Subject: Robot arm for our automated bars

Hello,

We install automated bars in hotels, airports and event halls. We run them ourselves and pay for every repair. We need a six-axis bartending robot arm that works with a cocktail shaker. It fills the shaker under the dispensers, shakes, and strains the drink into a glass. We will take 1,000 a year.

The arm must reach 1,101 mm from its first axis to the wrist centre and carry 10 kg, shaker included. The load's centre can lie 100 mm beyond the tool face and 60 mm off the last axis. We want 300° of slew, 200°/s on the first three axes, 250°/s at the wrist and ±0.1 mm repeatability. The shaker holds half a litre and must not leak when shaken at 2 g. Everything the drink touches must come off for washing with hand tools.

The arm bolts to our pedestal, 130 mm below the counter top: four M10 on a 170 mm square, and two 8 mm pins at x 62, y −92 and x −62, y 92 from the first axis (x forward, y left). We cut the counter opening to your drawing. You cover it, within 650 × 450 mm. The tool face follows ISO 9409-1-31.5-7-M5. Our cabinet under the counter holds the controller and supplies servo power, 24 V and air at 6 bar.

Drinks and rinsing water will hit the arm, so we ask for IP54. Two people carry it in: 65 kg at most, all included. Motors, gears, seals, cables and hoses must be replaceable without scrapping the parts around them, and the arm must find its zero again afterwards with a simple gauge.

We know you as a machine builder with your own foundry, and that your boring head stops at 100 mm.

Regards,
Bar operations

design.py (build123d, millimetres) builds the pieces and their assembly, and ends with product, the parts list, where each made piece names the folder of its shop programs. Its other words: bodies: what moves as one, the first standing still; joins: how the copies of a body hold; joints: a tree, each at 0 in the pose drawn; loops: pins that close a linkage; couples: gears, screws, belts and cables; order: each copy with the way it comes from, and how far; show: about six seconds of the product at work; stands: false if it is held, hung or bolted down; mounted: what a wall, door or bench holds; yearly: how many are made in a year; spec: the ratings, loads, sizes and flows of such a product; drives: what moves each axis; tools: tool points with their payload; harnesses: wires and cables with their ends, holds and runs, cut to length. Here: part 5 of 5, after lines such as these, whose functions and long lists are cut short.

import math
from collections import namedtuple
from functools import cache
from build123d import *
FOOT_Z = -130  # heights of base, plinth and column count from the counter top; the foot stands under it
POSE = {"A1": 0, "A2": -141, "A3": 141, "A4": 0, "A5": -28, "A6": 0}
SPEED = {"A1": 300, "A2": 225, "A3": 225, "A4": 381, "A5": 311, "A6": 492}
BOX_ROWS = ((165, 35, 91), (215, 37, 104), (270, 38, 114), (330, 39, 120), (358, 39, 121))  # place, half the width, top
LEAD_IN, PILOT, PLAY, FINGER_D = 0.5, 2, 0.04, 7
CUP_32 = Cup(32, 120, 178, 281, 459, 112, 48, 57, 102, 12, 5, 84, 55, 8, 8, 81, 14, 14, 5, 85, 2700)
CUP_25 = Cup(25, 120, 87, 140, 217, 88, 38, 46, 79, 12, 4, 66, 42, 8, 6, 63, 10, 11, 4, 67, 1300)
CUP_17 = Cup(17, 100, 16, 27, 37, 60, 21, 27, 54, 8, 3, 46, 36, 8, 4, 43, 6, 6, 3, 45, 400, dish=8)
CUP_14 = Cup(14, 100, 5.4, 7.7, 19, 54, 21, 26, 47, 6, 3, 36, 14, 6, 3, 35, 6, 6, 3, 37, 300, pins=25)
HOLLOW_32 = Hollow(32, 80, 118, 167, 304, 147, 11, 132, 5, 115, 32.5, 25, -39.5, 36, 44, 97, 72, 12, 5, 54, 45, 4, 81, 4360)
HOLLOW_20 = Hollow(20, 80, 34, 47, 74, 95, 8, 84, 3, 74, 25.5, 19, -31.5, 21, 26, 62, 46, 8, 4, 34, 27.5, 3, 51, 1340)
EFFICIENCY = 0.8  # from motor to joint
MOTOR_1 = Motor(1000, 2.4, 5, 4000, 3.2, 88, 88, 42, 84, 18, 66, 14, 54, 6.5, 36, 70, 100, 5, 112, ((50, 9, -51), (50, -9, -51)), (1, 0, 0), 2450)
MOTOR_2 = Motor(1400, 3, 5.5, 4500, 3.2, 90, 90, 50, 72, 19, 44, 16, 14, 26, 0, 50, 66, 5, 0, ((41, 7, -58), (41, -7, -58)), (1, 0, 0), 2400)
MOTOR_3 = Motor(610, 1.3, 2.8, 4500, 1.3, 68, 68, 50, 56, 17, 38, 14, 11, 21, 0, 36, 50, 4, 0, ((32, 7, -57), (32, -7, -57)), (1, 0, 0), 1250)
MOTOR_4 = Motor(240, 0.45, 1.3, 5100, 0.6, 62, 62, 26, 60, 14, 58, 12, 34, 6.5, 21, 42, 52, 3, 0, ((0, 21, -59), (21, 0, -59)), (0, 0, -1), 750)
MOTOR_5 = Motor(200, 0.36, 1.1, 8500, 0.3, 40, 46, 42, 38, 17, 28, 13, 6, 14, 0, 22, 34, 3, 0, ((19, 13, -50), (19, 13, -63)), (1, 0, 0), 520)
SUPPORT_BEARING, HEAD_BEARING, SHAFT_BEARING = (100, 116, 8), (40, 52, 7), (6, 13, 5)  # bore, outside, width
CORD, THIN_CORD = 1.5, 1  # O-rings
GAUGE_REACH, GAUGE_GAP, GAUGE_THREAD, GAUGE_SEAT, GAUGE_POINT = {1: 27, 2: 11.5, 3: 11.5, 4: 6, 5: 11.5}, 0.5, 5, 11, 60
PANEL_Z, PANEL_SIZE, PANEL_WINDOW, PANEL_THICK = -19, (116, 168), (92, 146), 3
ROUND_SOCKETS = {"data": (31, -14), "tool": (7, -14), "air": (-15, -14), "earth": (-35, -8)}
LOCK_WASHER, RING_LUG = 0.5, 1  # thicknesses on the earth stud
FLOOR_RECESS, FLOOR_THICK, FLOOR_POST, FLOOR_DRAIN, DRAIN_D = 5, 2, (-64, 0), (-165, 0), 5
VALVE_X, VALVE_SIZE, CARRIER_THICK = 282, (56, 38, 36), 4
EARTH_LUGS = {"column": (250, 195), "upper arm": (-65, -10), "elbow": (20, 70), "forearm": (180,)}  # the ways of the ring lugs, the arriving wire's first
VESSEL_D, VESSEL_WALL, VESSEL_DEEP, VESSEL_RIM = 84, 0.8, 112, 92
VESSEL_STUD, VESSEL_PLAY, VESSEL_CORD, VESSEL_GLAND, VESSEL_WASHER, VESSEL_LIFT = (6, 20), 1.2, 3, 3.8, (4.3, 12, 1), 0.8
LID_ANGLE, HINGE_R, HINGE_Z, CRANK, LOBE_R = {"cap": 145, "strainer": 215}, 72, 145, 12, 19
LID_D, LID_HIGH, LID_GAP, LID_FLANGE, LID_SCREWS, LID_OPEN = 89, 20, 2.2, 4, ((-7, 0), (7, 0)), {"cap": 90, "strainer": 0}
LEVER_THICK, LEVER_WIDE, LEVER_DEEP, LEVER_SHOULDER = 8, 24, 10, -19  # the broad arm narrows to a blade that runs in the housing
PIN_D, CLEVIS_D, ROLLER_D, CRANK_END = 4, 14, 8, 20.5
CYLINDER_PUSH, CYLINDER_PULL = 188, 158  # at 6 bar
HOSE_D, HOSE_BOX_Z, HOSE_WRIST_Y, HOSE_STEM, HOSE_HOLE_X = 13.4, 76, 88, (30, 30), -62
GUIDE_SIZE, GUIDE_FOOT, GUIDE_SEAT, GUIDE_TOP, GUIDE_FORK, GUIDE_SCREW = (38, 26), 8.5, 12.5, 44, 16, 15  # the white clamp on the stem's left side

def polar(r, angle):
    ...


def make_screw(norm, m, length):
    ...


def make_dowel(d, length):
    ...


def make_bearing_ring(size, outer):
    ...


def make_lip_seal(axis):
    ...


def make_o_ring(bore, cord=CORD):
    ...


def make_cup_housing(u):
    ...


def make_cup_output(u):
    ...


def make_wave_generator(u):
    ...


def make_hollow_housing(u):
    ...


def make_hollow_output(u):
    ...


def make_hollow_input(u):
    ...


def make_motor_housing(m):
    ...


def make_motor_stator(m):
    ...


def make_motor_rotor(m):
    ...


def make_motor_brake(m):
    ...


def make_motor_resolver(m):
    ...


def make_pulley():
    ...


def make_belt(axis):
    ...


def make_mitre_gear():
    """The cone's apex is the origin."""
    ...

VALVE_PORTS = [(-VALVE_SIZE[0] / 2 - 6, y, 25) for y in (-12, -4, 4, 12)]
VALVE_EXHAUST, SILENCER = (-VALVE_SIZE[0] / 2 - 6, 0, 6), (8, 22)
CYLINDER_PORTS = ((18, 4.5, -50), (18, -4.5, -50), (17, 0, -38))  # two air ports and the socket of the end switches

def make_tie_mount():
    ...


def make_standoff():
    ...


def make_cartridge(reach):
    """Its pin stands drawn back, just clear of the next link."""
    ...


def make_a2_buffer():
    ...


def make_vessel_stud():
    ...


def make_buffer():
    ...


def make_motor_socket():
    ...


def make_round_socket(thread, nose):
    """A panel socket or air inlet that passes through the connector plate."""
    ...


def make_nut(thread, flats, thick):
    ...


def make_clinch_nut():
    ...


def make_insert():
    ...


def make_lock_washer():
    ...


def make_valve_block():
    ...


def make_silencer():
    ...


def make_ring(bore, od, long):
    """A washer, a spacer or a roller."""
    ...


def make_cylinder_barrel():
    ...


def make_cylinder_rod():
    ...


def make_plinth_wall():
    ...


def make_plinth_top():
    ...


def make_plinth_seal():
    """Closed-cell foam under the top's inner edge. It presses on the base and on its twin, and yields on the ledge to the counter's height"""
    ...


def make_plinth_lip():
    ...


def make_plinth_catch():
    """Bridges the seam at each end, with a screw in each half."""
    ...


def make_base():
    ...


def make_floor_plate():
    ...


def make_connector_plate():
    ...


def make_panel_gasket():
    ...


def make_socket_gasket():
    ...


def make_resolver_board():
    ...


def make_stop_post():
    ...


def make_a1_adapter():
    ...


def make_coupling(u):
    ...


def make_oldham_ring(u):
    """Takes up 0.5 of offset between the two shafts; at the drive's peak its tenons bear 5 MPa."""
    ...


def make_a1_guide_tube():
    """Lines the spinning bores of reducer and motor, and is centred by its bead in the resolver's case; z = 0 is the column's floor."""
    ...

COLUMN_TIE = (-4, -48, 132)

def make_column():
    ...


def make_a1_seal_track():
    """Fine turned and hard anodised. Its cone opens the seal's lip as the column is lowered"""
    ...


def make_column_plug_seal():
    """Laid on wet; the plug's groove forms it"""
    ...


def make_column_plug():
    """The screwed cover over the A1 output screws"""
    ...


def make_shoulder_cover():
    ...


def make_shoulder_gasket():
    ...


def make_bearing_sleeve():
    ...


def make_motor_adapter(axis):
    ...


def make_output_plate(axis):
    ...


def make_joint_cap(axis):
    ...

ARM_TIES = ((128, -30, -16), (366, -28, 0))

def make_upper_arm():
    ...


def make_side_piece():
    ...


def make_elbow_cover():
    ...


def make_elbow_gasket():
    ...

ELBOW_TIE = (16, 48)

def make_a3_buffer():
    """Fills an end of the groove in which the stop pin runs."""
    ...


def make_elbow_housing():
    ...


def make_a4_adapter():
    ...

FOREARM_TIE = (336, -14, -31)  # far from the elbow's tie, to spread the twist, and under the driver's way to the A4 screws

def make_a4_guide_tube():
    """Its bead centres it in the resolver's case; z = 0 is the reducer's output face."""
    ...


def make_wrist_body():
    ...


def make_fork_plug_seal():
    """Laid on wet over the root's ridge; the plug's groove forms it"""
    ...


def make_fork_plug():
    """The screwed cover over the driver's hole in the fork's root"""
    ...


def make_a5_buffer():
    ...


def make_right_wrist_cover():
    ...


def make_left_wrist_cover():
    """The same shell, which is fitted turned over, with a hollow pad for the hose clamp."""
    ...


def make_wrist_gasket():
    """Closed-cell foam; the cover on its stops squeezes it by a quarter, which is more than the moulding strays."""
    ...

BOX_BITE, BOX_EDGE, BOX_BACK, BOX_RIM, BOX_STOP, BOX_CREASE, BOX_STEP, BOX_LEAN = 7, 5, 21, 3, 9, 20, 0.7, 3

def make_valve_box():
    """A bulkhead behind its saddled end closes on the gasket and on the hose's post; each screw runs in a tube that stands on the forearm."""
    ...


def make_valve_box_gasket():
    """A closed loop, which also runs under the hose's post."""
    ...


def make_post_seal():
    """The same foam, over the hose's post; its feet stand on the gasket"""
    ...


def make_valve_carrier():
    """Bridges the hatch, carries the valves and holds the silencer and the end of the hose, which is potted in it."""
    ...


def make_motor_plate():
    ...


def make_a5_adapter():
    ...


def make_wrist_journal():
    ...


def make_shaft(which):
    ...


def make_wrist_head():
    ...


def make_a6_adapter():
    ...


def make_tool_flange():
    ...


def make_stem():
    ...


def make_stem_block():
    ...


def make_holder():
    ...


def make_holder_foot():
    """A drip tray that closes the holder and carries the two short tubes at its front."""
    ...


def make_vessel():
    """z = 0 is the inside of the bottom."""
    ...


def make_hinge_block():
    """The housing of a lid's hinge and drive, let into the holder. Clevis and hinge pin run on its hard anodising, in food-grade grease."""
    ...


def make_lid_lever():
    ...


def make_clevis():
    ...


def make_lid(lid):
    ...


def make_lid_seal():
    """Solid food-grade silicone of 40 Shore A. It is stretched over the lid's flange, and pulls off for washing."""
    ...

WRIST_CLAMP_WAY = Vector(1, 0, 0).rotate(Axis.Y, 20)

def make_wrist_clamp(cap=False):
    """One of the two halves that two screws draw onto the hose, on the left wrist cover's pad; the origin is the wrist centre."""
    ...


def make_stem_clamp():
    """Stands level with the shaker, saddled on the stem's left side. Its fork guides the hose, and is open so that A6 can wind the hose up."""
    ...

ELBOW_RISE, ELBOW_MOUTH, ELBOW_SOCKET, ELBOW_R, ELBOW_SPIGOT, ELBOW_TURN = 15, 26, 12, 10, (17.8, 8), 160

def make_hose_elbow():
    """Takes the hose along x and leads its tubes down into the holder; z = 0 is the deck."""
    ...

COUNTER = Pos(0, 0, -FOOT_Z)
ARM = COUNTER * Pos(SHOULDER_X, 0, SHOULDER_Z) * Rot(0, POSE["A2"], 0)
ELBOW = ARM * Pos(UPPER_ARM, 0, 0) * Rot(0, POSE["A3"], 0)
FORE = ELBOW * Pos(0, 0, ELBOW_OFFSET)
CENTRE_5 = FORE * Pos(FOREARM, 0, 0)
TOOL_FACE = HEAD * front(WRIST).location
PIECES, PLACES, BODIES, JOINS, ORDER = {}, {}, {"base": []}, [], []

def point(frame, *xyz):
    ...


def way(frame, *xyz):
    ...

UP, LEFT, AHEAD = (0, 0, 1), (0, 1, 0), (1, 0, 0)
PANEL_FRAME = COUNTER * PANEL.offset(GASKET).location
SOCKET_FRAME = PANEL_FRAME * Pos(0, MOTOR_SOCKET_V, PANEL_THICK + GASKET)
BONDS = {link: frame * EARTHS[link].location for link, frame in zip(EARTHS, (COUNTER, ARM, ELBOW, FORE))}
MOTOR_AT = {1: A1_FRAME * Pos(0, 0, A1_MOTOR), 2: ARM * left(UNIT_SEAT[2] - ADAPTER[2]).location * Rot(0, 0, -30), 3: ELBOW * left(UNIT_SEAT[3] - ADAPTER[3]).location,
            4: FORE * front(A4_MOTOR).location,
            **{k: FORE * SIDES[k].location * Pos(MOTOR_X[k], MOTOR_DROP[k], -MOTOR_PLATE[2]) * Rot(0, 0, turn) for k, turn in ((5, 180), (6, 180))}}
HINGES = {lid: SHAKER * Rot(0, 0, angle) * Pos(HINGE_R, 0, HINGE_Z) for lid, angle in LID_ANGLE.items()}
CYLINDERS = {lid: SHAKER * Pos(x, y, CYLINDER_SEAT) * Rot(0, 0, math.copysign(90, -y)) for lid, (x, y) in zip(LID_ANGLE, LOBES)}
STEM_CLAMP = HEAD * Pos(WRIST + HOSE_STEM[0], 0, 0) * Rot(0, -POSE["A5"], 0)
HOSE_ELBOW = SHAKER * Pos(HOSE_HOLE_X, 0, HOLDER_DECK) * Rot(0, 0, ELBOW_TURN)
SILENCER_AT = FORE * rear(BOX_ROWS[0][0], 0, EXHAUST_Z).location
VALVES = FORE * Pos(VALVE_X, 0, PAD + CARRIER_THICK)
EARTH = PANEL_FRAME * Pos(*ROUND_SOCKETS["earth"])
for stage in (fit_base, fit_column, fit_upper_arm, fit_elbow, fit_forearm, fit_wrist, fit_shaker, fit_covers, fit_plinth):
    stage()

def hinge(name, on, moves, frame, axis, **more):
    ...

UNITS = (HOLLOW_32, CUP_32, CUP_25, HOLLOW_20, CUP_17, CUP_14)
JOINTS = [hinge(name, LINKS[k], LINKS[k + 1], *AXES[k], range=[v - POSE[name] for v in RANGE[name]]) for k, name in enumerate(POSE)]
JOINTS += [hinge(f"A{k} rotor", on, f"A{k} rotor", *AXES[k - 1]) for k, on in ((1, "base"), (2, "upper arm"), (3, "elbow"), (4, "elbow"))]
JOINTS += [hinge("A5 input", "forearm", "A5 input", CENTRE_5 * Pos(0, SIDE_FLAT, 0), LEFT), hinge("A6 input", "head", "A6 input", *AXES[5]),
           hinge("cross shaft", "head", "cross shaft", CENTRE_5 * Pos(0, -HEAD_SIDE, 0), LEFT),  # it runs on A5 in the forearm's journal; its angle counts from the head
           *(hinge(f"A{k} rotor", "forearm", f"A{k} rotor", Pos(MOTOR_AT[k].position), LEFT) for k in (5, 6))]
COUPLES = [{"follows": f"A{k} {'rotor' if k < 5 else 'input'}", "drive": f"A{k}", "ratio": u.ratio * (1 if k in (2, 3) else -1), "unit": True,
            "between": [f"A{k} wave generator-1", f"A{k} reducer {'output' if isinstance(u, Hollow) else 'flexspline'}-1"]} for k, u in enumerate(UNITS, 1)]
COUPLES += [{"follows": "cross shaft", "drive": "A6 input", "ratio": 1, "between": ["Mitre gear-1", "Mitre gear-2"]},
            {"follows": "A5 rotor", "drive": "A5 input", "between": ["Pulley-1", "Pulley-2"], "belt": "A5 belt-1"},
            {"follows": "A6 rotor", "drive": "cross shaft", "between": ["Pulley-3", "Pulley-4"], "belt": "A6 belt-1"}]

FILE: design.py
MOTOR_NAMES = [*((f"A{k} motor", 1) for k in (1, 2, 3, 4)), ("Wrist motor", 1), ("Wrist motor", 2)]
MOTORS = (MOTOR_1, MOTOR_2, MOTOR_3, MOTOR_4, MOTOR_5, MOTOR_5)
# Rated is what the motor gives without end through its gearing, but no more than the reducer's largest average torque.
# With the full payload the controller keeps the forearm under 20 rad/s2: 10 kg at 100 from the flange then tilts the A4 bearing with 149 of the 187 N m that it bears.
DRIVES = [{"joint": name, "by": [f"{servo} stator-{n}", f"{servo} rotor-{n}"], "rated": min(int(m.torque * u.ratio * EFFICIENCY), u.average), "peak": u.peak,
           "speed": SPEED[name], "brake": True, **({"with": "A5"} if name == "A6" else {})} for name, (servo, n), m, u in zip(POSE, MOTOR_NAMES, MOTORS, UNITS)]
# The lids move in any pose of the arm; the controller shuts one only when the other's switch reports it open
LOOPS, AT_REST = [], dict.fromkeys(POSE, 0)
for n, lid in enumerate(("strainer", "cap"), 1):
    opened = LID_OPEN[lid]
    stroke = {"range": [0, 2 * CRANK], "after": {**AT_REST, "strainer rod": -2 * CRANK}} if opened else {"range": [-2 * CRANK, 0], "after": AT_REST}
    JOINTS += [hinge(lid, "tool", lid, HINGES[lid], LEFT, range=[-opened, 90 - opened]), {**hinge(f"{lid} rod", "tool", f"{lid} rod", CYLINDERS[lid], UP, **stroke), "type": "slide"}]
    slot = HINGES[lid] * Rot(0, opened, 0)
    LOOPS.append({"between": [lid, f"{lid} rod"], "type": "slot", "at": point(slot, CRANK, 0, CRANK), "axis": way(slot, *LEFT), "along": way(slot, 1, 0, 1).normalized()})
    DRIVES.append({"joint": f"{lid} rod", "by": [f"Lid cylinder barrel-{n}", f"Lid cylinder rod-{n}"], "rated": CYLINDER_PULL, "peak": CYLINDER_PUSH, "speed": 100})


# ================================================================ wiring
# All supplies come from the controller's cabinet, through the connector plate. The cabinet holds the fuses and each motor's overload guard;
# the pendant's stop button and the bar's guard cut the drives there, and the brakes then close.
#   Six servo outputs, up to 230 V: motor socket > U, V, W and PE of each motor (5, 5.5, 2.8, 1.3, 1.1 and 1.1 A).
#   Brake output, 24 V, 0.4 A a brake: motor socket > each motor's power plug.
#   Logic, 24 V, 0.3 A, with RS-485: data socket > resolver board > three screened pairs to each resolver; the board earths the screens through its standoffs.
#   Tool, 24 V, 0.2 A: tool signal socket > four screened pairs, earthed in the cabinet > valve block > the lid cylinders' end switches.
#   Earth: the motor socket's two leading PE terminals > connector plate and base, and > column > upper arm > elbow housing > forearm. Each motor has its own PE besides.
#   Air, 6 bar: air inlet > valve block > hose > lid cylinders; the exhaust is piped out of the arm, to the silencer.
def end(copy, by, frame, place, out, row=None, **more):
    return {"on": copy, "by": by, "at": point(frame, *place), "out": way(frame, *out), **({"row": way(frame, *row)} if row else {}), **more}


def hold(frame, place, along, **how):
    return {"at": point(frame, *place), "along": way(frame, *along).normalized(), **how}


def past(*places):
    """Points that the fitter leads a run past, with heights from the counter top."""
    return [point(COUNTER, *place) for place in places]


def behind_panel(key):
    return *ROUND_SOCKETS[key], PANEL_THICK - 14


DOWN, BACK = (0, 0, -1), (-1, 0, 0)
PHASES = (("U", "brown"), ("V", "black"), ("W", "grey"), ("PE", "green-yellow"), ("BRAKE+", "red"), ("BRAKE-", "blue"))
TOOL_SIGNALS = (("TOOL+24V", "red"), ("TOOL0V", "blue"), ("CAP_VALVE", "white"), ("STRAINER_VALVE", "yellow"), ("CAP_SHUT", "green"), ("CAP_OPEN", "grey"), ("STRAINER_SHUT", "pink"), ("STRAINER_OPEN", "brown"))


RESOLVER_COLOURS = ("white", "brown", "green", "yellow", "grey", "pink")


def pairs(start, finish, signals, screen, amps):
    """Signals in twisted pairs, each with a screen on a pin of its own and a thin FEP jacket; so thin a cable bears 900 degrees of twist a metre."""
    trios = [(*signals[k:k + 2], (screen, "screen")) for k in range(0, len(signals), 2)]
    return [{"kind": "1x2x0.05 screened robot cable", "d": 2, "from": start, "to": finish,
             "cores": [[net, f"{pin}", f"{pin}", colour, amps * (net != screen)] for pin, (net, colour) in enumerate(trio, 3 * k + 1)]} for k, trio in enumerate(trios)]


def arm_harness():
    ends = {"motors": end("Motor socket-1", "spring", SOCKET_FRAME, (0, 0, -16), DOWN, AHEAD, amps=10,
                          pins={**{f"{k + 1}": point(SOCKET_FRAME, 7 * (k // 6 - 3), 4 * (k % 6 - 2.5), -16) for k in range(36)},
                                **{f"PE{k}": point(SOCKET_FRAME, x, 0, -16) for k, x in enumerate((-28, 28), 1)}}),
            "earth": end("Earth stud-1", "ring M4", EARTH, (0, 0, -LOCK_WASHER), (0, -1, 0), DOWN),
            "tool": end("Tool signal socket-1", "lead", PANEL_FRAME, behind_panel("tool"), DOWN, AHEAD, pitch=0.9),
            "air": end("Air inlet-1", "fitting", PANEL_FRAME, behind_panel("air"), DOWN),
            "valves": end("Valve block-1", "JST GH 12", VALVES, (0, 8.5, -8), DOWN, AHEAD),
            "valve air": end("Valve block-1", "fitting", VALVES, (0, -9, -8), DOWN)}
    lugs = ["motors.PE2"]
    for n, (link, angles) in enumerate(EARTH_LUGS.items(), 1):
        for k, (side, angle) in enumerate(zip(("in", "out"), angles)):
            ends[f"{link} earth {side}"] = end(f"Earth screw-{n}", "ring M4", BONDS[link], (0, 0, LOCK_WASHER + k * RING_LUG), (*polar(1, angle), 0), UP)
            lugs.append(f"{link} earth {side}.1")
    wires = [["PE", start, finish, "AWG18 PTFE flex green-yellow"] for start, finish in (("motors.PE1", "earth.1"), *zip(lugs[::2], lugs[1::2]))]
    cables = [{"kind": "PU hose 3x2", "d": 3, "from": "air", "to": "valve air"}, *pairs("tool", "valves", TOOL_SIGNALS, "TOOL_SCREEN", 0.2)]
    for axis, (m, (name, n)) in enumerate(zip(MOTORS, MOTOR_NAMES), 1):
        copy = f"{name} {'brake' if m.way[0] else 'resolver'}-{n}"
        plugged = {"keyed": "numbered sleeve", **({} if m.bore else {"after": f"@A{axis} {'drive' if axis < 4 else 'motor'}"})}
        ends[f"M{axis}"] = end(copy, "Nano-Fit 2x3", MOTOR_AT[axis], m.sockets[0], m.way, LEFT, **plugged)
        ends[f"R{axis}"] = end(copy, "JST GH 9", MOTOR_AT[axis], m.sockets[1], m.way, LEFT, **plugged)
        ends[f"J{axis}"] = {"board": "Resolver board-1", "ref": f"J{axis}", "keyed": "numbered sleeve"}
        for k, (net, colour) in enumerate(PHASES, 1):
            gauge, amps = (26, 0.4) if k > 4 else (20 if m.amps > 3 else 22 if m.amps > 2 else 24, m.amps)
            wires.append([net if net == "PE" else f"A{axis}_{net}", f"motors.{6 * axis - 6 + k}", f"M{axis}.{k}", f"AWG{gauge} PTFE flex 600 V {colour}", 0 if net == "PE" else amps])
        nets = [f"{winding}_{pole}" for winding in ("EXC", f"SIN{axis}", f"COS{axis}") for pole in "PN"]
        cables += pairs(f"J{axis}", f"R{axis}", list(zip(nets, RESOLVER_COLOURS)), "GND", 0.02)
    holds = {"board": hold(COUNTER, (-116, 0, -42), DOWN),
             "panel": hold(COUNTER, (-106, 0, -94), (1, 0, -1)),
             "floor": hold(COUNTER, (*FLOOR_POST, FOOT_Z + FLOOR_RECESS + 16.5), AHEAD, tie="Tie mount-1"),
             "column": hold(COUNTER * Pos(COLUMN_TIE), (0, 0, 11), (0, -1, 0), tie="Column-1"),
             "shoulder": hold(ARM * Pos(ARM_TIES[0]), (0, 0, 10), AHEAD, tie="Upper arm-1", after="Bearing sleeve-1"),
             "arm": hold(ARM * Pos(ARM_TIES[1]), (0, 0, 9.5), (1, -0.3, 0), tie="Upper arm-1", after="Bearing sleeve-1"),
             "elbow": hold(ELBOW, (ELBOW_TIE[0], -18, ELBOW_TIE[1] - 11.5), LEFT, tie="Elbow housing-1", after="Side piece-1"),
             "forearm": hold(FORE * Pos(FOREARM_TIE), (0, 0, 9.5), AHEAD, tie="Wrist body-1", after="@wrist head")}
    runs = [*([f"J{axis}", 112 if axis < 4 else 56 + 4 * abs(axis - 5), "board"] for axis in range(1, 7)),
            ["board", 56, "panel"], ["motors", 78, "panel"], ["earth", 120, "panel"], ["tool", 68, "board"], ["air", 106, "panel"],
            ["panel", 75, "M1"], ["panel", 75, "R1"], ["panel", 47, "floor"],
            {"via": ["floor", 346, *past((-10, 0, -102), (0, 0, -70), (0, 0, 100), (-2, -12, 130)), "column"], "cover": "braid"},
            ["column", 76, "column earth in"], ["column", 90, *past((2, -76, 150)), "column earth out"], ["arm", 42, "upper arm earth in"], ["arm", 52, "upper arm earth out"],
            ["elbow", 54, "elbow earth in"], ["elbow", 60, "elbow earth out"], ["forearm", 90, "forearm earth in"],
            {"via": ["column", 322, *past((-8, -92, 180), (-8, -105, 250)), point(ARM, 30, -90, 0), point(ARM, 36, -60, 0), point(ARM, 60, -35, 0), "shoulder"], "cover": "braid"},
            ["shoulder", 170, point(ARM, 153, -30, 25), point(ARM, 90, -34, 32), "M2"], ["shoulder", 195, point(ARM, 158, -30, 28), point(ARM, 90, -34, 44), "R2"], {"via": ["shoulder", 240, "arm"], "cover": "braid"},
            {"via": ["arm", 308, point(ARM, 410, -60, 12), point(ARM, 450, -72, 12), point(ARM, 500, -80, 5), point(ELBOW, 16, -85, 20), point(ELBOW, 15, -55, 33), "elbow"], "cover": "braid"},
            ["elbow", 105, point(ELBOW, 50, -5, 15), "M3"], ["elbow", 115, point(ELBOW, 55, 0, 20), "R3"],
            ["elbow", 110, point(ELBOW, 0, 5, 55), "M4"], ["elbow", 125, point(ELBOW, 5, 0, 58), "R4"],
            {"via": ["elbow", 366, point(FORE, 50, 0, 0), point(FORE, 185, 0, 0), "forearm"], "cover": "braid"},
            ["forearm", 120, "valves"], ["forearm", 128, "valve air"],
            ["forearm", 100, point(FORE, 370, -8, 15), "M5"], ["forearm", 105, point(FORE, 370, -21, 15), "R5"], ["forearm", 48, "M6"], ["forearm", 60, "R6"]]
    return {"name": "Arm", "after": "A1 guide tube-1", "ends": ends, "holds": holds, "runs": runs, "wires": wires, "cables": cables}  # it is threaded on from link to link as the arm grows


def data_harness():
    nets = (("+24V", "brown", 0.3), ("GND", "blue", 0.3), ("RS485_A", "white", 0.06), ("RS485_B", "black", 0.06))
    return {"name": "Data", "after": "Resolver board-1", "runs": [{"via": ["data", 65, "J7"], "cover": "twisted"}],
            "ends": {"data": end("Data socket-1", "lead", PANEL_FRAME, behind_panel("data"), DOWN, AHEAD, pitch=1.5), "J7": {"board": "Resolver board-1", "ref": "J7"}},
            "wires": [[net, f"data.{pin}", f"J7.{k}", f"AWG24 PTFE {colour}", amps] for k, (pin, (net, colour, amps)) in enumerate(zip((1, 3, 2, 4), nets), 1)]}


def hose_harness():
    """The grey hose from the valve box, under the forearm and round the wrist, to the shaker."""
    ends, cables, runs = {}, [], []
    for n, lid in enumerate(("strainer", "cap")):
        for k, job in enumerate(("open", "shut", "switches")):
            here, there = f"{lid} {job} valve", f"{lid} {job}"
            ends[there] = end(f"Lid cylinder barrel-{n + 1}", "fitting" if k < 2 else "JST GH 4", CYLINDERS[lid], CYLINDER_PORTS[k], AHEAD, UP)
            if k < 2:
                ends[here] = end("Valve block-1", "fitting", VALVES, VALVE_PORTS[2 * n + k], BACK)
            else:
                ends[here] = end("Valve block-1", "JST GH 4", VALVES, (-VALVE_SIZE[0] / 2, 16 * n - 8, 14), BACK, LEFT, keyed="numbered sleeve")
            cables.append({"kind": "PU hose 4x2.5" if k < 2 else "sensor robot cable", "d": 4 if k < 2 else 5, "from": here, "to": there, **({} if k < 2 else {"amps": 0.02})})
            runs += [[here, 75 if k < 2 else 81, "box"], ["deck", 78 if k < 2 else 65, there]]
    holds = {"box": hold(FORE, (BOX_ROWS[0][0] + BOX_BACK / 2, 0, HOSE_BOX_Z), BACK, by="Valve carrier-1"),
             "wrist": hold(CENTRE_5, (0, HOSE_WRIST_Y, 0), WRIST_CLAMP_WAY, by="Wrist clamp-1"),
             "elbow": hold(HOSE_ELBOW, (ELBOW_MOUTH - 7, 0, ELBOW_RISE), BACK, by="Hose elbow-1"),
             "deck": hold(HOSE_ELBOW, (0, 0, -11), DOWN, by="glue", on="Hose elbow-1")}  # potted, so that no drink runs into the holder
    fork = [point(STEM_CLAMP, 0, HOSE_STEM[1], s * GUIDE_SIZE[1] / 2) for s in (-1, 1)]
    runs += [{"via": via, "cover": "grey sleeve"} for via in (
        ["box", 547, *past((-270, -25, 716), (-257, -64, 665), (-221, -58, 614), (-169, -20, 590), (-118, 5, 583), (-45, 48, 600), (40, 84, 660)), "wrist"],
        ["wrist", 460, *past((148, 85, 626), (168, 70, 578), (216, 55, 546), (254, 45, 577), (241, 36, 625)), *fork, *past((212, 28, 740), (230, 18, 764)), "elbow"])]
    return {"name": "Hose", "after": "@valves", "ends": ends, "holds": holds, "runs": [*runs, ["elbow", 40, "deck"]], "cables": cables}


def exhaust_harness():
    return {"name": "Exhaust", "after": "@valves", "runs": [["valves", 64, "silencer"]], "cables": [{"kind": "PU hose 4x2.5", "d": 4, "from": "valves", "to": "silencer"}],
            "ends": {"valves": end("Valve block-1", "fitting", VALVES, VALVE_EXHAUST, BACK), "silencer": end("Silencer-1", "fitting", SILENCER_AT, (0, 0, -SILENCER[1]), DOWN)}}


HARNESSES = [arm_harness(), data_harness(), hose_harness(), exhaust_harness()]

if __name__ == "__main__":
    assembly = Compound(children=[
        PLACES["Base"][0] * make_base(),  # Base-1
        PLACES["A1 reducer housing"][0] * make_hollow_housing(HOLLOW_32),  # A1 reducer housing-1
        PLACES["A1 reducer output"][0] * make_hollow_output(HOLLOW_32),  # A1 reducer output-1
        PLACES["A1 wave generator"][0] * make_hollow_input(HOLLOW_32),  # A1 wave generator-1
        PLACES["A1 motor housing"][0] * make_motor_housing(MOTOR_1),  # A1 motor housing-1
        PLACES["A1 motor rotor"][0] * make_motor_rotor(MOTOR_1),  # A1 motor rotor-1
        PLACES["A1 motor stator"][0] * make_motor_stator(MOTOR_1),  # A1 motor stator-1
        PLACES["A1 motor brake"][0] * make_motor_brake(MOTOR_1),  # A1 motor brake-1
        PLACES["A1 motor resolver"][0] * make_motor_resolver(MOTOR_1),  # A1 motor resolver-1
        PLACES["A1 coupling"][0] * make_coupling(HOLLOW_32),  # A1 coupling-1
        *[place * make_screw("ISO4762", 4, 8) for place in PLACES["Cap screw M4x8"]],  # Cap screw M4x8
        PLACES["A1 Oldham ring"][0] * make_oldham_ring(HOLLOW_32),  # A1 Oldham ring-1
        PLACES["A1 motor adapter"][0] * make_a1_adapter(),  # A1 motor adapter-1
        *[place * make_screw("ISO4762", 5, 45) for place in PLACES["Cap screw M5x45"]],  # Cap screw M5x45
        *[place * make_screw("ISO4762", 5, 20) for place in PLACES["Cap screw M5x20"]],  # Cap screw M5x20
        PLACES["A1 lip seal"][0] * make_lip_seal(1),  # A1 lip seal-1
        PLACES["Stop buffer"][0] * make_buffer(),  # Stop buffer-1
        PLACES["Stop post"][0] * make_stop_post(),  # Stop post-1
        PLACES["Cap screw M8x45"][0] * make_screw("ISO4762", 8, 45),  # Cap screw M8x45-1
        PLACES["Long zeroing cartridge"][0] * make_cartridge(GAUGE_REACH[1]),  # Long zeroing cartridge-1
        PLACES["Floor plate"][0] * make_floor_plate(),  # Floor plate-1
        PLACES["Tie mount"][0] * make_tie_mount(),  # Tie mount-1
        PLACES["Button screw M3x6"][0] * make_screw("ISO7380", 3, 6),  # Button screw M3x6-1
        *[place * make_screw("ISO7380", 4, 8) for place in PLACES["Button screw M4x8"]],  # Button screw M4x8
        PLACES["Column"][0] * make_column(),  # Column-1
        PLACES["A1 seal track"][0] * make_a1_seal_track(),  # A1 seal track-1
        *[place * make_cartridge(GAUGE_REACH[2]) for place in PLACES["Zeroing cartridge"]],  # Zeroing cartridge
        *[place * make_a2_buffer() for place in PLACES["A2 buffer"]],  # A2 buffer
        *[place * make_lock_washer() for place in PLACES["Earth lock washer"]],  # Earth lock washer
        *[place * make_screw("ISO7380", 4, 10) for place in PLACES["Earth screw"]],  # Earth screw
        PLACES["A1 guide tube"][0] * make_a1_guide_tube(),  # A1 guide tube-1
        PLACES["Column plug seal"][0] * make_column_plug_seal(),  # Column plug seal-1
        PLACES["Column plug"][0] * make_column_plug(),  # Column plug-1
        *[place * make_screw("ISO7380", 4, 8) for place in PLACES["Button screw M4x8 stainless"]],  # Button screw M4x8 stainless
        PLACES["Upper arm"][0] * make_upper_arm(),  # Upper arm-1
        *[place * make_bearing_ring(SUPPORT_BEARING, False) for place in PLACES["Support bearing inner ring"]],  # Support bearing inner ring
        *[place * make_bearing_ring(SUPPORT_BEARING, True) for place in PLACES["Support bearing outer ring"]],  # Support bearing outer ring
        PLACES["Bearing sleeve"][0] * make_bearing_sleeve(),  # Bearing sleeve-1
        PLACES["A2 lip seal"][0] * make_lip_seal(2),  # A2 lip seal-1
        *[place * make_screw("ISO7380", 5, 6) for place in PLACES["Button screw M5x6 stainless"]],  # Button screw M5x6 stainless
        *[place * make_screw("ISO10642", 3, 12) for place in PLACES["Countersunk screw M3x12"]],  # Countersunk screw M3x12
        PLACES["A2 reducer housing"][0] * make_cup_housing(CUP_32),  # A2 reducer housing-1
        PLACES["A2 reducer flexspline"][0] * make_cup_output(CUP_32),  # A2 reducer flexspline-1
        PLACES["A2 wave generator"][0] * make_wave_generator(CUP_32),  # A2 wave generator-1
        PLACES["A2 motor housing"][0] * make_motor_housing(MOTOR_2),  # A2 motor housing-1
        PLACES["A2 motor rotor"][0] * make_motor_rotor(MOTOR_2),  # A2 motor rotor-1
        PLACES["A2 motor stator"][0] * make_motor_stator(MOTOR_2),  # A2 motor stator-1
        PLACES["A2 motor brake"][0] * make_motor_brake(MOTOR_2),  # A2 motor brake-1
        PLACES["A2 motor resolver"][0] * make_motor_resolver(MOTOR_2),  # A2 motor resolver-1
        PLACES["A2 motor adapter"][0] * make_motor_adapter(2),  # A2 motor adapter-1
        *[place * make_screw("ISO4762", 5, 12) for place in PLACES["Cap screw M5x12"]],  # Cap screw M5x12
        PLACES["A2 O-ring"][0] * make_o_ring(CUP_32.o_ring),  # A2 O-ring-1
        *[place * make_screw("ISO4762", 5, 65) for place in PLACES["Cap screw M5x65"]],  # Cap screw M5x65
        PLACES["A2 output plate"][0] * make_output_plate(2),  # A2 output plate-1
        *[place * make_screw("ISO4762", 8, 16) for place in PLACES["Cap screw M8x16"]],  # Cap screw M8x16
        *[place * make_screw("ISO4762", 4, 12) for place in PLACES["Cap screw M4x12"]],  # Cap screw M4x12
        PLACES["A2 joint cap"][0] * make_joint_cap(2),  # A2 joint cap-1
        *[place * make_screw("ISO7380", 6, 12) for place in PLACES["Button screw M6x12"]],  # Button screw M6x12
        PLACES["Elbow housing"][0] * make_elbow_housing(),  # Elbow housing-1
        PLACES["Side piece"][0] * make_side_piece(),  # Side piece-1
        *[place * make_a3_buffer() for place in PLACES["A3 buffer"]],  # A3 buffer
        PLACES["A3 lip seal"][0] * make_lip_seal(3),  # A3 lip seal-1
        PLACES["Dowel 10x35"][0] * make_dowel(10, 35),  # Dowel 10x35-1
        PLACES["Dowel 6x14"][0] * make_dowel(6, 14),  # Dowel 6x14-1
        PLACES["Button screw M8x10"][0] * make_screw("ISO7380", 8, 10),  # Button screw M8x10-1
        *[place * make_screw("ISO4762", 8, 20) for place in PLACES["Cap screw M8x20"]],  # Cap screw M8x20
        *[place * make_screw("ISO4762", 8, 35) for place in PLACES["Cap screw M8x35"]],  # Cap screw M8x35
        PLACES["A3 reducer housing"][0] * make_cup_housing(CUP_25),  # A3 reducer housing-1
        PLACES["A3 reducer flexspline"][0] * make_cup_output(CUP_25),  # A3 reducer flexspline-1
        PLACES["A3 wave generator"][0] * make_wave_generator(CUP_25),  # A3 wave generator-1
        PLACES["A3 motor housing"][0] * make_motor_housing(MOTOR_3),  # A3 motor housing-1
        PLACES["A3 motor rotor"][0] * make_motor_rotor(MOTOR_3),  # A3 motor rotor-1
        PLACES["A3 motor stator"][0] * make_motor_stator(MOTOR_3),  # A3 motor stator-1
        PLACES["A3 motor brake"][0] * make_motor_brake(MOTOR_3),  # A3 motor brake-1
        PLACES["A3 motor resolver"][0] * make_motor_resolver(MOTOR_3),  # A3 motor resolver-1
        PLACES["A3 motor adapter"][0] * make_motor_adapter(3),  # A3 motor adapter-1
        *[place * make_screw("ISO4762", 4, 10) for place in PLACES["Cap screw M4x10"]],  # Cap screw M4x10
        PLACES["A3 O-ring"][0] * make_o_ring(CUP_25.o_ring),  # A3 O-ring-1
        *[place * make_screw("ISO4762", 4, 55) for place in PLACES["Cap screw M4x55"]],  # Cap screw M4x55
        PLACES["A3 output plate"][0] * make_output_plate(3),  # A3 output plate-1
        *[place * make_screw("ISO4762", 6, 14) for place in PLACES["Cap screw M6x14"]],  # Cap screw M6x14
        PLACES["A3 joint cap"][0] * make_joint_cap(3),  # A3 joint cap-1
        PLACES["Wrist body"][0] * make_wrist_body(),  # Wrist body-1
        PLACES["Dowel 4x12"][0] * make_dowel(4, 12),  # Dowel 4x12-1
        PLACES["A4 motor adapter"][0] * make_a4_adapter(),  # A4 motor adapter-1
        PLACES["A4 lip seal"][0] * make_lip_seal(4),  # A4 lip seal-1
        PLACES["A4 motor housing"][0] * make_motor_housing(MOTOR_4),  # A4 motor housing-1
        PLACES["A4 motor rotor"][0] * make_motor_rotor(MOTOR_4),  # A4 motor rotor-1
        PLACES["A4 motor stator"][0] * make_motor_stator(MOTOR_4),  # A4 motor stator-1
        PLACES["A4 motor brake"][0] * make_motor_brake(MOTOR_4),  # A4 motor brake-1
        PLACES["A4 motor resolver"][0] * make_motor_resolver(MOTOR_4),  # A4 motor resolver-1
        *[place * make_screw("ISO4762", 3, 10) for place in PLACES["Cap screw M3x10"]],  # Cap screw M3x10
        *[place * make_screw("ISO4762", 4, 50) for place in PLACES["Cap screw M4x50"]],  # Cap screw M4x50
        PLACES["A4 reducer housing"][0] * make_hollow_housing(HOLLOW_20),  # A4 reducer housing-1
        PLACES["A4 reducer output"][0] * make_hollow_output(HOLLOW_20),  # A4 reducer output-1
        PLACES["A4 wave generator"][0] * make_hollow_input(HOLLOW_20),  # A4 wave generator-1
        PLACES["A4 coupling"][0] * make_coupling(HOLLOW_20),  # A4 coupling-1
        *[place * make_screw("ISO4762", 3, 8) for place in PLACES["Cap screw M3x8"]],  # Cap screw M3x8
        PLACES["A4 Oldham ring"][0] * make_oldham_ring(HOLLOW_20),  # A4 Oldham ring-1
        *[place * make_screw("ISO4762", 3, 16) for place in PLACES["Cap screw M3x16"]],  # Cap screw M3x16
        PLACES["A4 guide tube"][0] * make_a4_guide_tube(),  # A4 guide tube-1
        *[place * make_screw("ISO4762", 4, 14) for place in PLACES["Cap screw M4x14"]],  # Cap screw M4x14
        PLACES["Short zeroing cartridge"][0] * make_cartridge(GAUGE_REACH[4]),  # Short zeroing cartridge-1
        PLACES["Fork plug seal"][0] * make_fork_plug_seal(),  # Fork plug seal-1
        PLACES["Fork plug"][0] * make_fork_plug(),  # Fork plug-1
        *[place * make_screw("ISO7380", 3, 6) for place in PLACES["Button screw M3x6 stainless"]],  # Button screw M3x6 stainless
        *[place * make_a5_buffer() for place in PLACES["A5 buffer"]],  # A5 buffer
        PLACES["Wrist head"][0] * make_wrist_head(),  # Wrist head-1
        PLACES["A5 adapter"][0] * make_a5_adapter(),  # A5 adapter-1
        PLACES["A6 adapter"][0] * make_a6_adapter(),  # A6 adapter-1
        PLACES["Wrist journal"][0] * make_wrist_journal(),  # Wrist journal-1
        PLACES["A5 input shaft"][0] * make_shaft("A5"),  # A5 input shaft-1
        PLACES["A6 input shaft"][0] * make_shaft("A6"),  # A6 input shaft-1
        PLACES["Cross shaft"][0] * make_shaft("cross"),  # Cross shaft-1
        PLACES["Head bearing inner ring"][0] * make_bearing_ring(HEAD_BEARING, False),  # Head bearing inner ring-1
        PLACES["Head bearing outer ring"][0] * make_bearing_ring(HEAD_BEARING, True),  # Head bearing outer ring-1
        PLACES["A5 lip seal"][0] * make_lip_seal(5),  # A5 lip seal-1
        *[place * make_bearing_ring(SHAFT_BEARING, False) for place in PLACES["Shaft bearing inner ring"]],  # Shaft bearing inner ring
        *[place * make_bearing_ring(SHAFT_BEARING, True) for place in PLACES["Shaft bearing outer ring"]],  # Shaft bearing outer ring
        PLACES["A5 reducer housing"][0] * make_cup_housing(CUP_17),  # A5 reducer housing-1
        PLACES["A5 reducer flexspline"][0] * make_cup_output(CUP_17),  # A5 reducer flexspline-1
        PLACES["A5 wave generator"][0] * make_wave_generator(CUP_17),  # A5 wave generator-1
        PLACES["A5 O-ring"][0] * make_o_ring(CUP_17.o_ring),  # A5 O-ring-1
        *[place * make_screw("ISO4762", 3, 25) for place in PLACES["Cap screw M3x25"]],  # Cap screw M3x25
        *[place * make_dowel(3, 10) for place in PLACES["Dowel 3x10"]],  # Dowel 3x10
        *[place * make_screw("ISO10642", 3, 10) for place in PLACES["Countersunk screw M3x10"]],  # Countersunk screw M3x10
        *[place * make_screw("ISO7380", 4, 12) for place in PLACES["Button screw M4x12"]],  # Button screw M4x12
        *[place * make_mitre_gear() for place in PLACES["Mitre gear"]],  # Mitre gear
        *[place * make_screw("ISO4026", 3, 4) for place in PLACES["Set screw M3x4"]],  # Set screw M3x4
        PLACES["A6 reducer housing"][0] * make_cup_housing(CUP_14),  # A6 reducer housing-1
        PLACES["A6 reducer flexspline"][0] * make_cup_output(CUP_14),  # A6 reducer flexspline-1
        PLACES["A6 wave generator"][0] * make_wave_generator(CUP_14),  # A6 wave generator-1
        PLACES["A6 O-ring"][0] * make_o_ring(CUP_14.o_ring),  # A6 O-ring-1
        *[place * make_dowel(3, 8) for place in PLACES["Dowel 3x8"]],  # Dowel 3x8
        *[place * make_screw("ISO4762", 3, 30) for place in PLACES["Cap screw M3x30"]],  # Cap screw M3x30
        PLACES["A6 lip seal"][0] * make_lip_seal(6),  # A6 lip seal-1
        PLACES["Tool flange"][0] * make_tool_flange(),  # Tool flange-1
        *[place * make_motor_housing(MOTOR_5) for place in PLACES["Wrist motor housing"]],  # Wrist motor housing
        *[place * make_motor_rotor(MOTOR_5) for place in PLACES["Wrist motor rotor"]],  # Wrist motor rotor
        *[place * make_motor_stator(MOTOR_5) for place in PLACES["Wrist motor stator"]],  # Wrist motor stator
        *[place * make_motor_brake(MOTOR_5) for place in PLACES["Wrist motor brake"]],  # Wrist motor brake
        *[place * make_motor_resolver(MOTOR_5) for place in PLACES["Wrist motor resolver"]],  # Wrist motor resolver
        *[place * make_motor_plate() for place in PLACES["Motor plate"]],  # Motor plate
        *[place * make_screw("ISO10642", 3, 8) for place in PLACES["Countersunk screw M3x8"]],  # Countersunk screw M3x8
        *[place * make_pulley() for place in PLACES["Pulley"]],  # Pulley
        *[place * make_screw("ISO4026", 3, 6) for place in PLACES["Set screw M3x6"]],  # Set screw M3x6
        PLACES["A5 belt"][0] * make_belt(5),  # A5 belt-1
        *[place * make_screw("ISO7380", 3, 8) for place in PLACES["Button screw M3x8"]],  # Button screw M3x8
        PLACES["A6 belt"][0] * make_belt(6),  # A6 belt-1
        PLACES["Holder"][0] * make_holder(),  # Holder-1
        PLACES["Stem block"][0] * make_stem_block(),  # Stem block-1
        PLACES["Vessel"][0] * make_vessel(),  # Vessel-1
        *[place * make_cylinder_barrel() for place in PLACES["Lid cylinder barrel"]],  # Lid cylinder barrel
        *[place * make_cylinder_rod() for place in PLACES["Lid cylinder rod"]],  # Lid cylinder rod
        PLACES["Strainer"][0] * make_lid("strainer"),  # Strainer-1
        PLACES["Strainer seal"][0] * make_lid_seal(),  # Strainer seal-1
        *[place * make_o_ring(CLEVIS_D + 1, THIN_CORD) for place in PLACES["Cylinder O-ring"]],  # Cylinder O-ring
        *[place * make_hinge_block() for place in PLACES["Hinge block"]],  # Hinge block
        *[place * make_clevis() for place in PLACES["Clevis"]],  # Clevis
        *[place * make_lid_lever() for place in PLACES["Lid lever"]],  # Lid lever
        *[place * make_screw("ISO4762", 3, 50) for place in PLACES["Cap screw M3x50 stainless"]],  # Cap screw M3x50 stainless
        *[place * make_screw("ISO4762", 3, 14) for place in PLACES["Cap screw M3x14 stainless"]],  # Cap screw M3x14 stainless
        *[place * make_ring(PIN_D + PLAY, ROLLER_D, LEVER_THICK) for place in PLACES["Crank roller"]],  # Crank roller
        *[place * make_dowel(4, 32) for place in PLACES["Dowel 4x32 stainless"]],  # Dowel 4x32 stainless
        *[place * make_dowel(4, 12) for place in PLACES["Dowel 4x12 stainless"]],  # Dowel 4x12 stainless
        *[place * make_screw("ISO7380", 3, 14) for place in PLACES["Button screw M3x14 stainless"]],  # Button screw M3x14 stainless
        PLACES["Sealing cap"][0] * make_lid("cap"),  # Sealing cap-1
        PLACES["Cap seal"][0] * make_lid_seal(),  # Cap seal-1
        PLACES["Dowel 5x10 stainless"][0] * make_dowel(5, 10),  # Dowel 5x10 stainless-1
        PLACES["Stem"][0] * make_stem(),  # Stem-1
        *[place * make_screw("ISO4762", 5, 12) for place in PLACES["Cap screw M5x12 stainless"]],  # Cap screw M5x12 stainless
        PLACES["Stem clamp"][0] * make_stem_clamp(),  # Stem clamp-1
        *[place * make_screw("ISO4762", 3, 8) for place in PLACES["Cap screw M3x8 stainless"]],  # Cap screw M3x8 stainless
        PLACES["Vessel O-ring"][0] * make_o_ring(VESSEL_D, VESSEL_CORD),  # Vessel O-ring-1
        PLACES["Vessel stud"][0] * make_vessel_stud(),  # Vessel stud-1
        PLACES["Hose elbow"][0] * make_hose_elbow(),  # Hose elbow-1
        *[place * make_screw("ISO4762", 4, 12) for place in PLACES["Cap screw M4x12 stainless"]],  # Cap screw M4x12 stainless

        PLACES["Dowel 4x40 stainless"][0] * make_dowel(4, 40),  # Dowel 4x40 stainless-1
        *[place * make_wrist_gasket() for place in PLACES["Wrist gasket"]],  # Wrist gasket
        PLACES["Left wrist cover"][0] * make_left_wrist_cover(),  # Left wrist cover-1
        *[place * make_screw("ISO7380", 3, 10) for place in PLACES["Button screw M3x10 stainless"]],  # Button screw M3x10 stainless
        PLACES["Right wrist cover"][0] * make_right_wrist_cover(),  # Right wrist cover-1
        *[place * make_insert() for place in PLACES["Insert M3"]],  # Insert M3
        PLACES["Wrist clamp"][0] * make_wrist_clamp(),  # Wrist clamp-1
        PLACES["Valve carrier"][0] * make_valve_carrier(),  # Valve carrier-1
        PLACES["Valve box gasket"][0] * make_valve_box_gasket(),  # Valve box gasket-1
        PLACES["Silencer"][0] * make_silencer(),  # Silencer-1
        PLACES["Post seal"][0] * make_post_seal(),  # Post seal-1
        PLACES["Valve block"][0] * make_valve_block(),  # Valve block-1
        *[place * make_screw("ISO7380", 3, 10) for place in PLACES["Button screw M3x10"]],  # Button screw M3x10
        PLACES["Wrist clamp cap"][0] * make_wrist_clamp(cap=True),  # Wrist clamp cap-1
        *[place * make_screw("ISO4762", 3, 35) for place in PLACES["Cap screw M3x35 stainless"]],  # Cap screw M3x35 stainless
        PLACES["Connector plate"][0] * make_connector_plate(),  # Connector plate-1
        *[place * make_clinch_nut() for place in PLACES["Clinch nut M4"]],  # Clinch nut M4
        PLACES["Data socket"][0] * make_round_socket(16, 12),  # Data socket-1
        *[place * make_nut(16, 19, 3) for place in PLACES["Lock nut M16"]],  # Lock nut M16
        PLACES["Tool signal socket"][0] * make_round_socket(16, 12),  # Tool signal socket-1
        PLACES["Air inlet"][0] * make_round_socket(12, 9),  # Air inlet-1
        PLACES["Lock nut M12"][0] * make_nut(12, 15, 3),  # Lock nut M12-1
        PLACES["Socket gasket"][0] * make_socket_gasket(),  # Socket gasket-1
        PLACES["Motor socket"][0] * make_motor_socket(),  # Motor socket-1
        PLACES["Earth stud"][0] * make_screw("ISO4762", 4, 10),  # Earth stud-1
        PLACES["Earth nut"][0] * make_nut(4, 7, 3.2),  # Earth nut-1
        *[place * make_standoff() for place in PLACES["Standoff"]],  # Standoff
        PLACES["Resolver board"][0] * make_resolver_board(),  # Resolver board-1
        PLACES["Panel gasket"][0] * make_panel_gasket(),  # Panel gasket-1
        PLACES["Holder foot"][0] * make_holder_foot(),  # Holder foot-1
        *[place * make_screw("ISO7380", 4, 16) for place in PLACES["Button screw M4x16 stainless"]],  # Button screw M4x16 stainless
        PLACES["Vessel washer"][0] * make_ring(*VESSEL_WASHER),  # Vessel washer-1
        PLACES["Valve box"][0] * make_valve_box(),  # Valve box-1
        *[place * make_screw("ISO4762", 4, 45) for place in PLACES["Cap screw M4x45"]],  # Cap screw M4x45
        *[place * make_screw("ISO4762", 4, 60) for place in PLACES["Cap screw M4x60"]],  # Cap screw M4x60
        PLACES["Elbow gasket"][0] * make_elbow_gasket(),  # Elbow gasket-1
        PLACES["Elbow cover"][0] * make_elbow_cover(),  # Elbow cover-1
        *[place * make_screw("ISO7380", 3, 12) for place in PLACES["Button screw M3x12 stainless"]],  # Button screw M3x12 stainless
        PLACES["Shoulder gasket"][0] * make_shoulder_gasket(),  # Shoulder gasket-1
        PLACES["Shoulder cover"][0] * make_shoulder_cover(),  # Shoulder cover-1
        *[place * make_screw("ISO4762", 4, 20) for place in PLACES["Cap screw M4x20 stainless"]],  # Cap screw M4x20 stainless
        *[place * make_screw("ISO4762", 4, 25) for place in PLACES["Cap screw M4x25 stainless"]],  # Cap screw M4x25 stainless
        *[place * make_screw("ISO4762", 4, 35) for place in PLACES["Cap screw M4x35 stainless"]],  # Cap screw M4x35 stainless
        *[place * make_screw("ISO4762", 4, 40) for place in PLACES["Cap screw M4x40 stainless"]],  # Cap screw M4x40 stainless
        *[place * make_screw("ISO4762", 4, 50) for place in PLACES["Cap screw M4x50 stainless"]],  # Cap screw M4x50 stainless
        *[place * make_plinth_wall() for place in PLACES["Plinth wall"]],  # Plinth wall
        *[place * make_plinth_top() for place in PLACES["Plinth top"]],  # Plinth top
        *[place * make_plinth_seal() for place in PLACES["Plinth seal"]],  # Plinth seal
        *[place * make_plinth_lip() for place in PLACES["Plinth lip"]],  # Plinth lip
        *[place * make_plinth_catch() for place in PLACES["Plinth catch"]],  # Plinth catch
        *[place * make_screw("ISO7380", 4, 14) for place in PLACES["Button screw M4x14 stainless"]],  # Button screw M4x14 stainless
    ])

product = {
    "name": "Six-axis bartending robot arm",
    "yearly": 1000,
    "pieces": PIECES, "bodies": BODIES, "joins": JOINS, "joints": JOINTS, "couples": COUPLES, "loops": LOOPS, "drives": DRIVES, "order": ORDER, "harnesses": HARNESSES,
    "tools": [{"on": "Tool flange-1", "at": TOOL_FACE.position, "payload_kg": 10}],  # in use the shaker is a part of these 10 kg
    "stands": False, "mounted": ["Base-1"],  # the foot is sunk through the counter and bolted to a pedestal
    "spec": {"grams": 59000},  # 54 kg for the arm, and an estimated 5 kg for plinth, valve box, hose and shaker
    "show": [{"move": dict(zip((*POSE, "strainer rod", "cap rod"), values)), "seconds": seconds} for *values, seconds in (
        (35, 50, -75, 0, 25, 0, -24, 0, 1.2),  # up to a bottle with both lids open
        (0, 35, -25, 0, -10, 0, -24, 24, 0.9),  # shut the cap
        (0, 35, -25, 45, -35, 50, -24, 24, 0.4),  # shake
        (0, 30, -15, -45, 20, -50, -24, 24, 0.5),
        (0, 35, -25, 45, -35, 50, -24, 24, 0.5),
        (0, 35, -25, 0, -10, 0, -24, 0, 0.5),  # open the cap
        (-50, 85, -35, 0, -50, 0, 0, 0, 1.0),  # down to the cup with the strainer shut
        (-50, 85, -35, 0, -50, 110, 0, 0, 0.8),  # pour
        (0, 0, 0, 0, 0, 0, 0, 0, 1.2))],
}
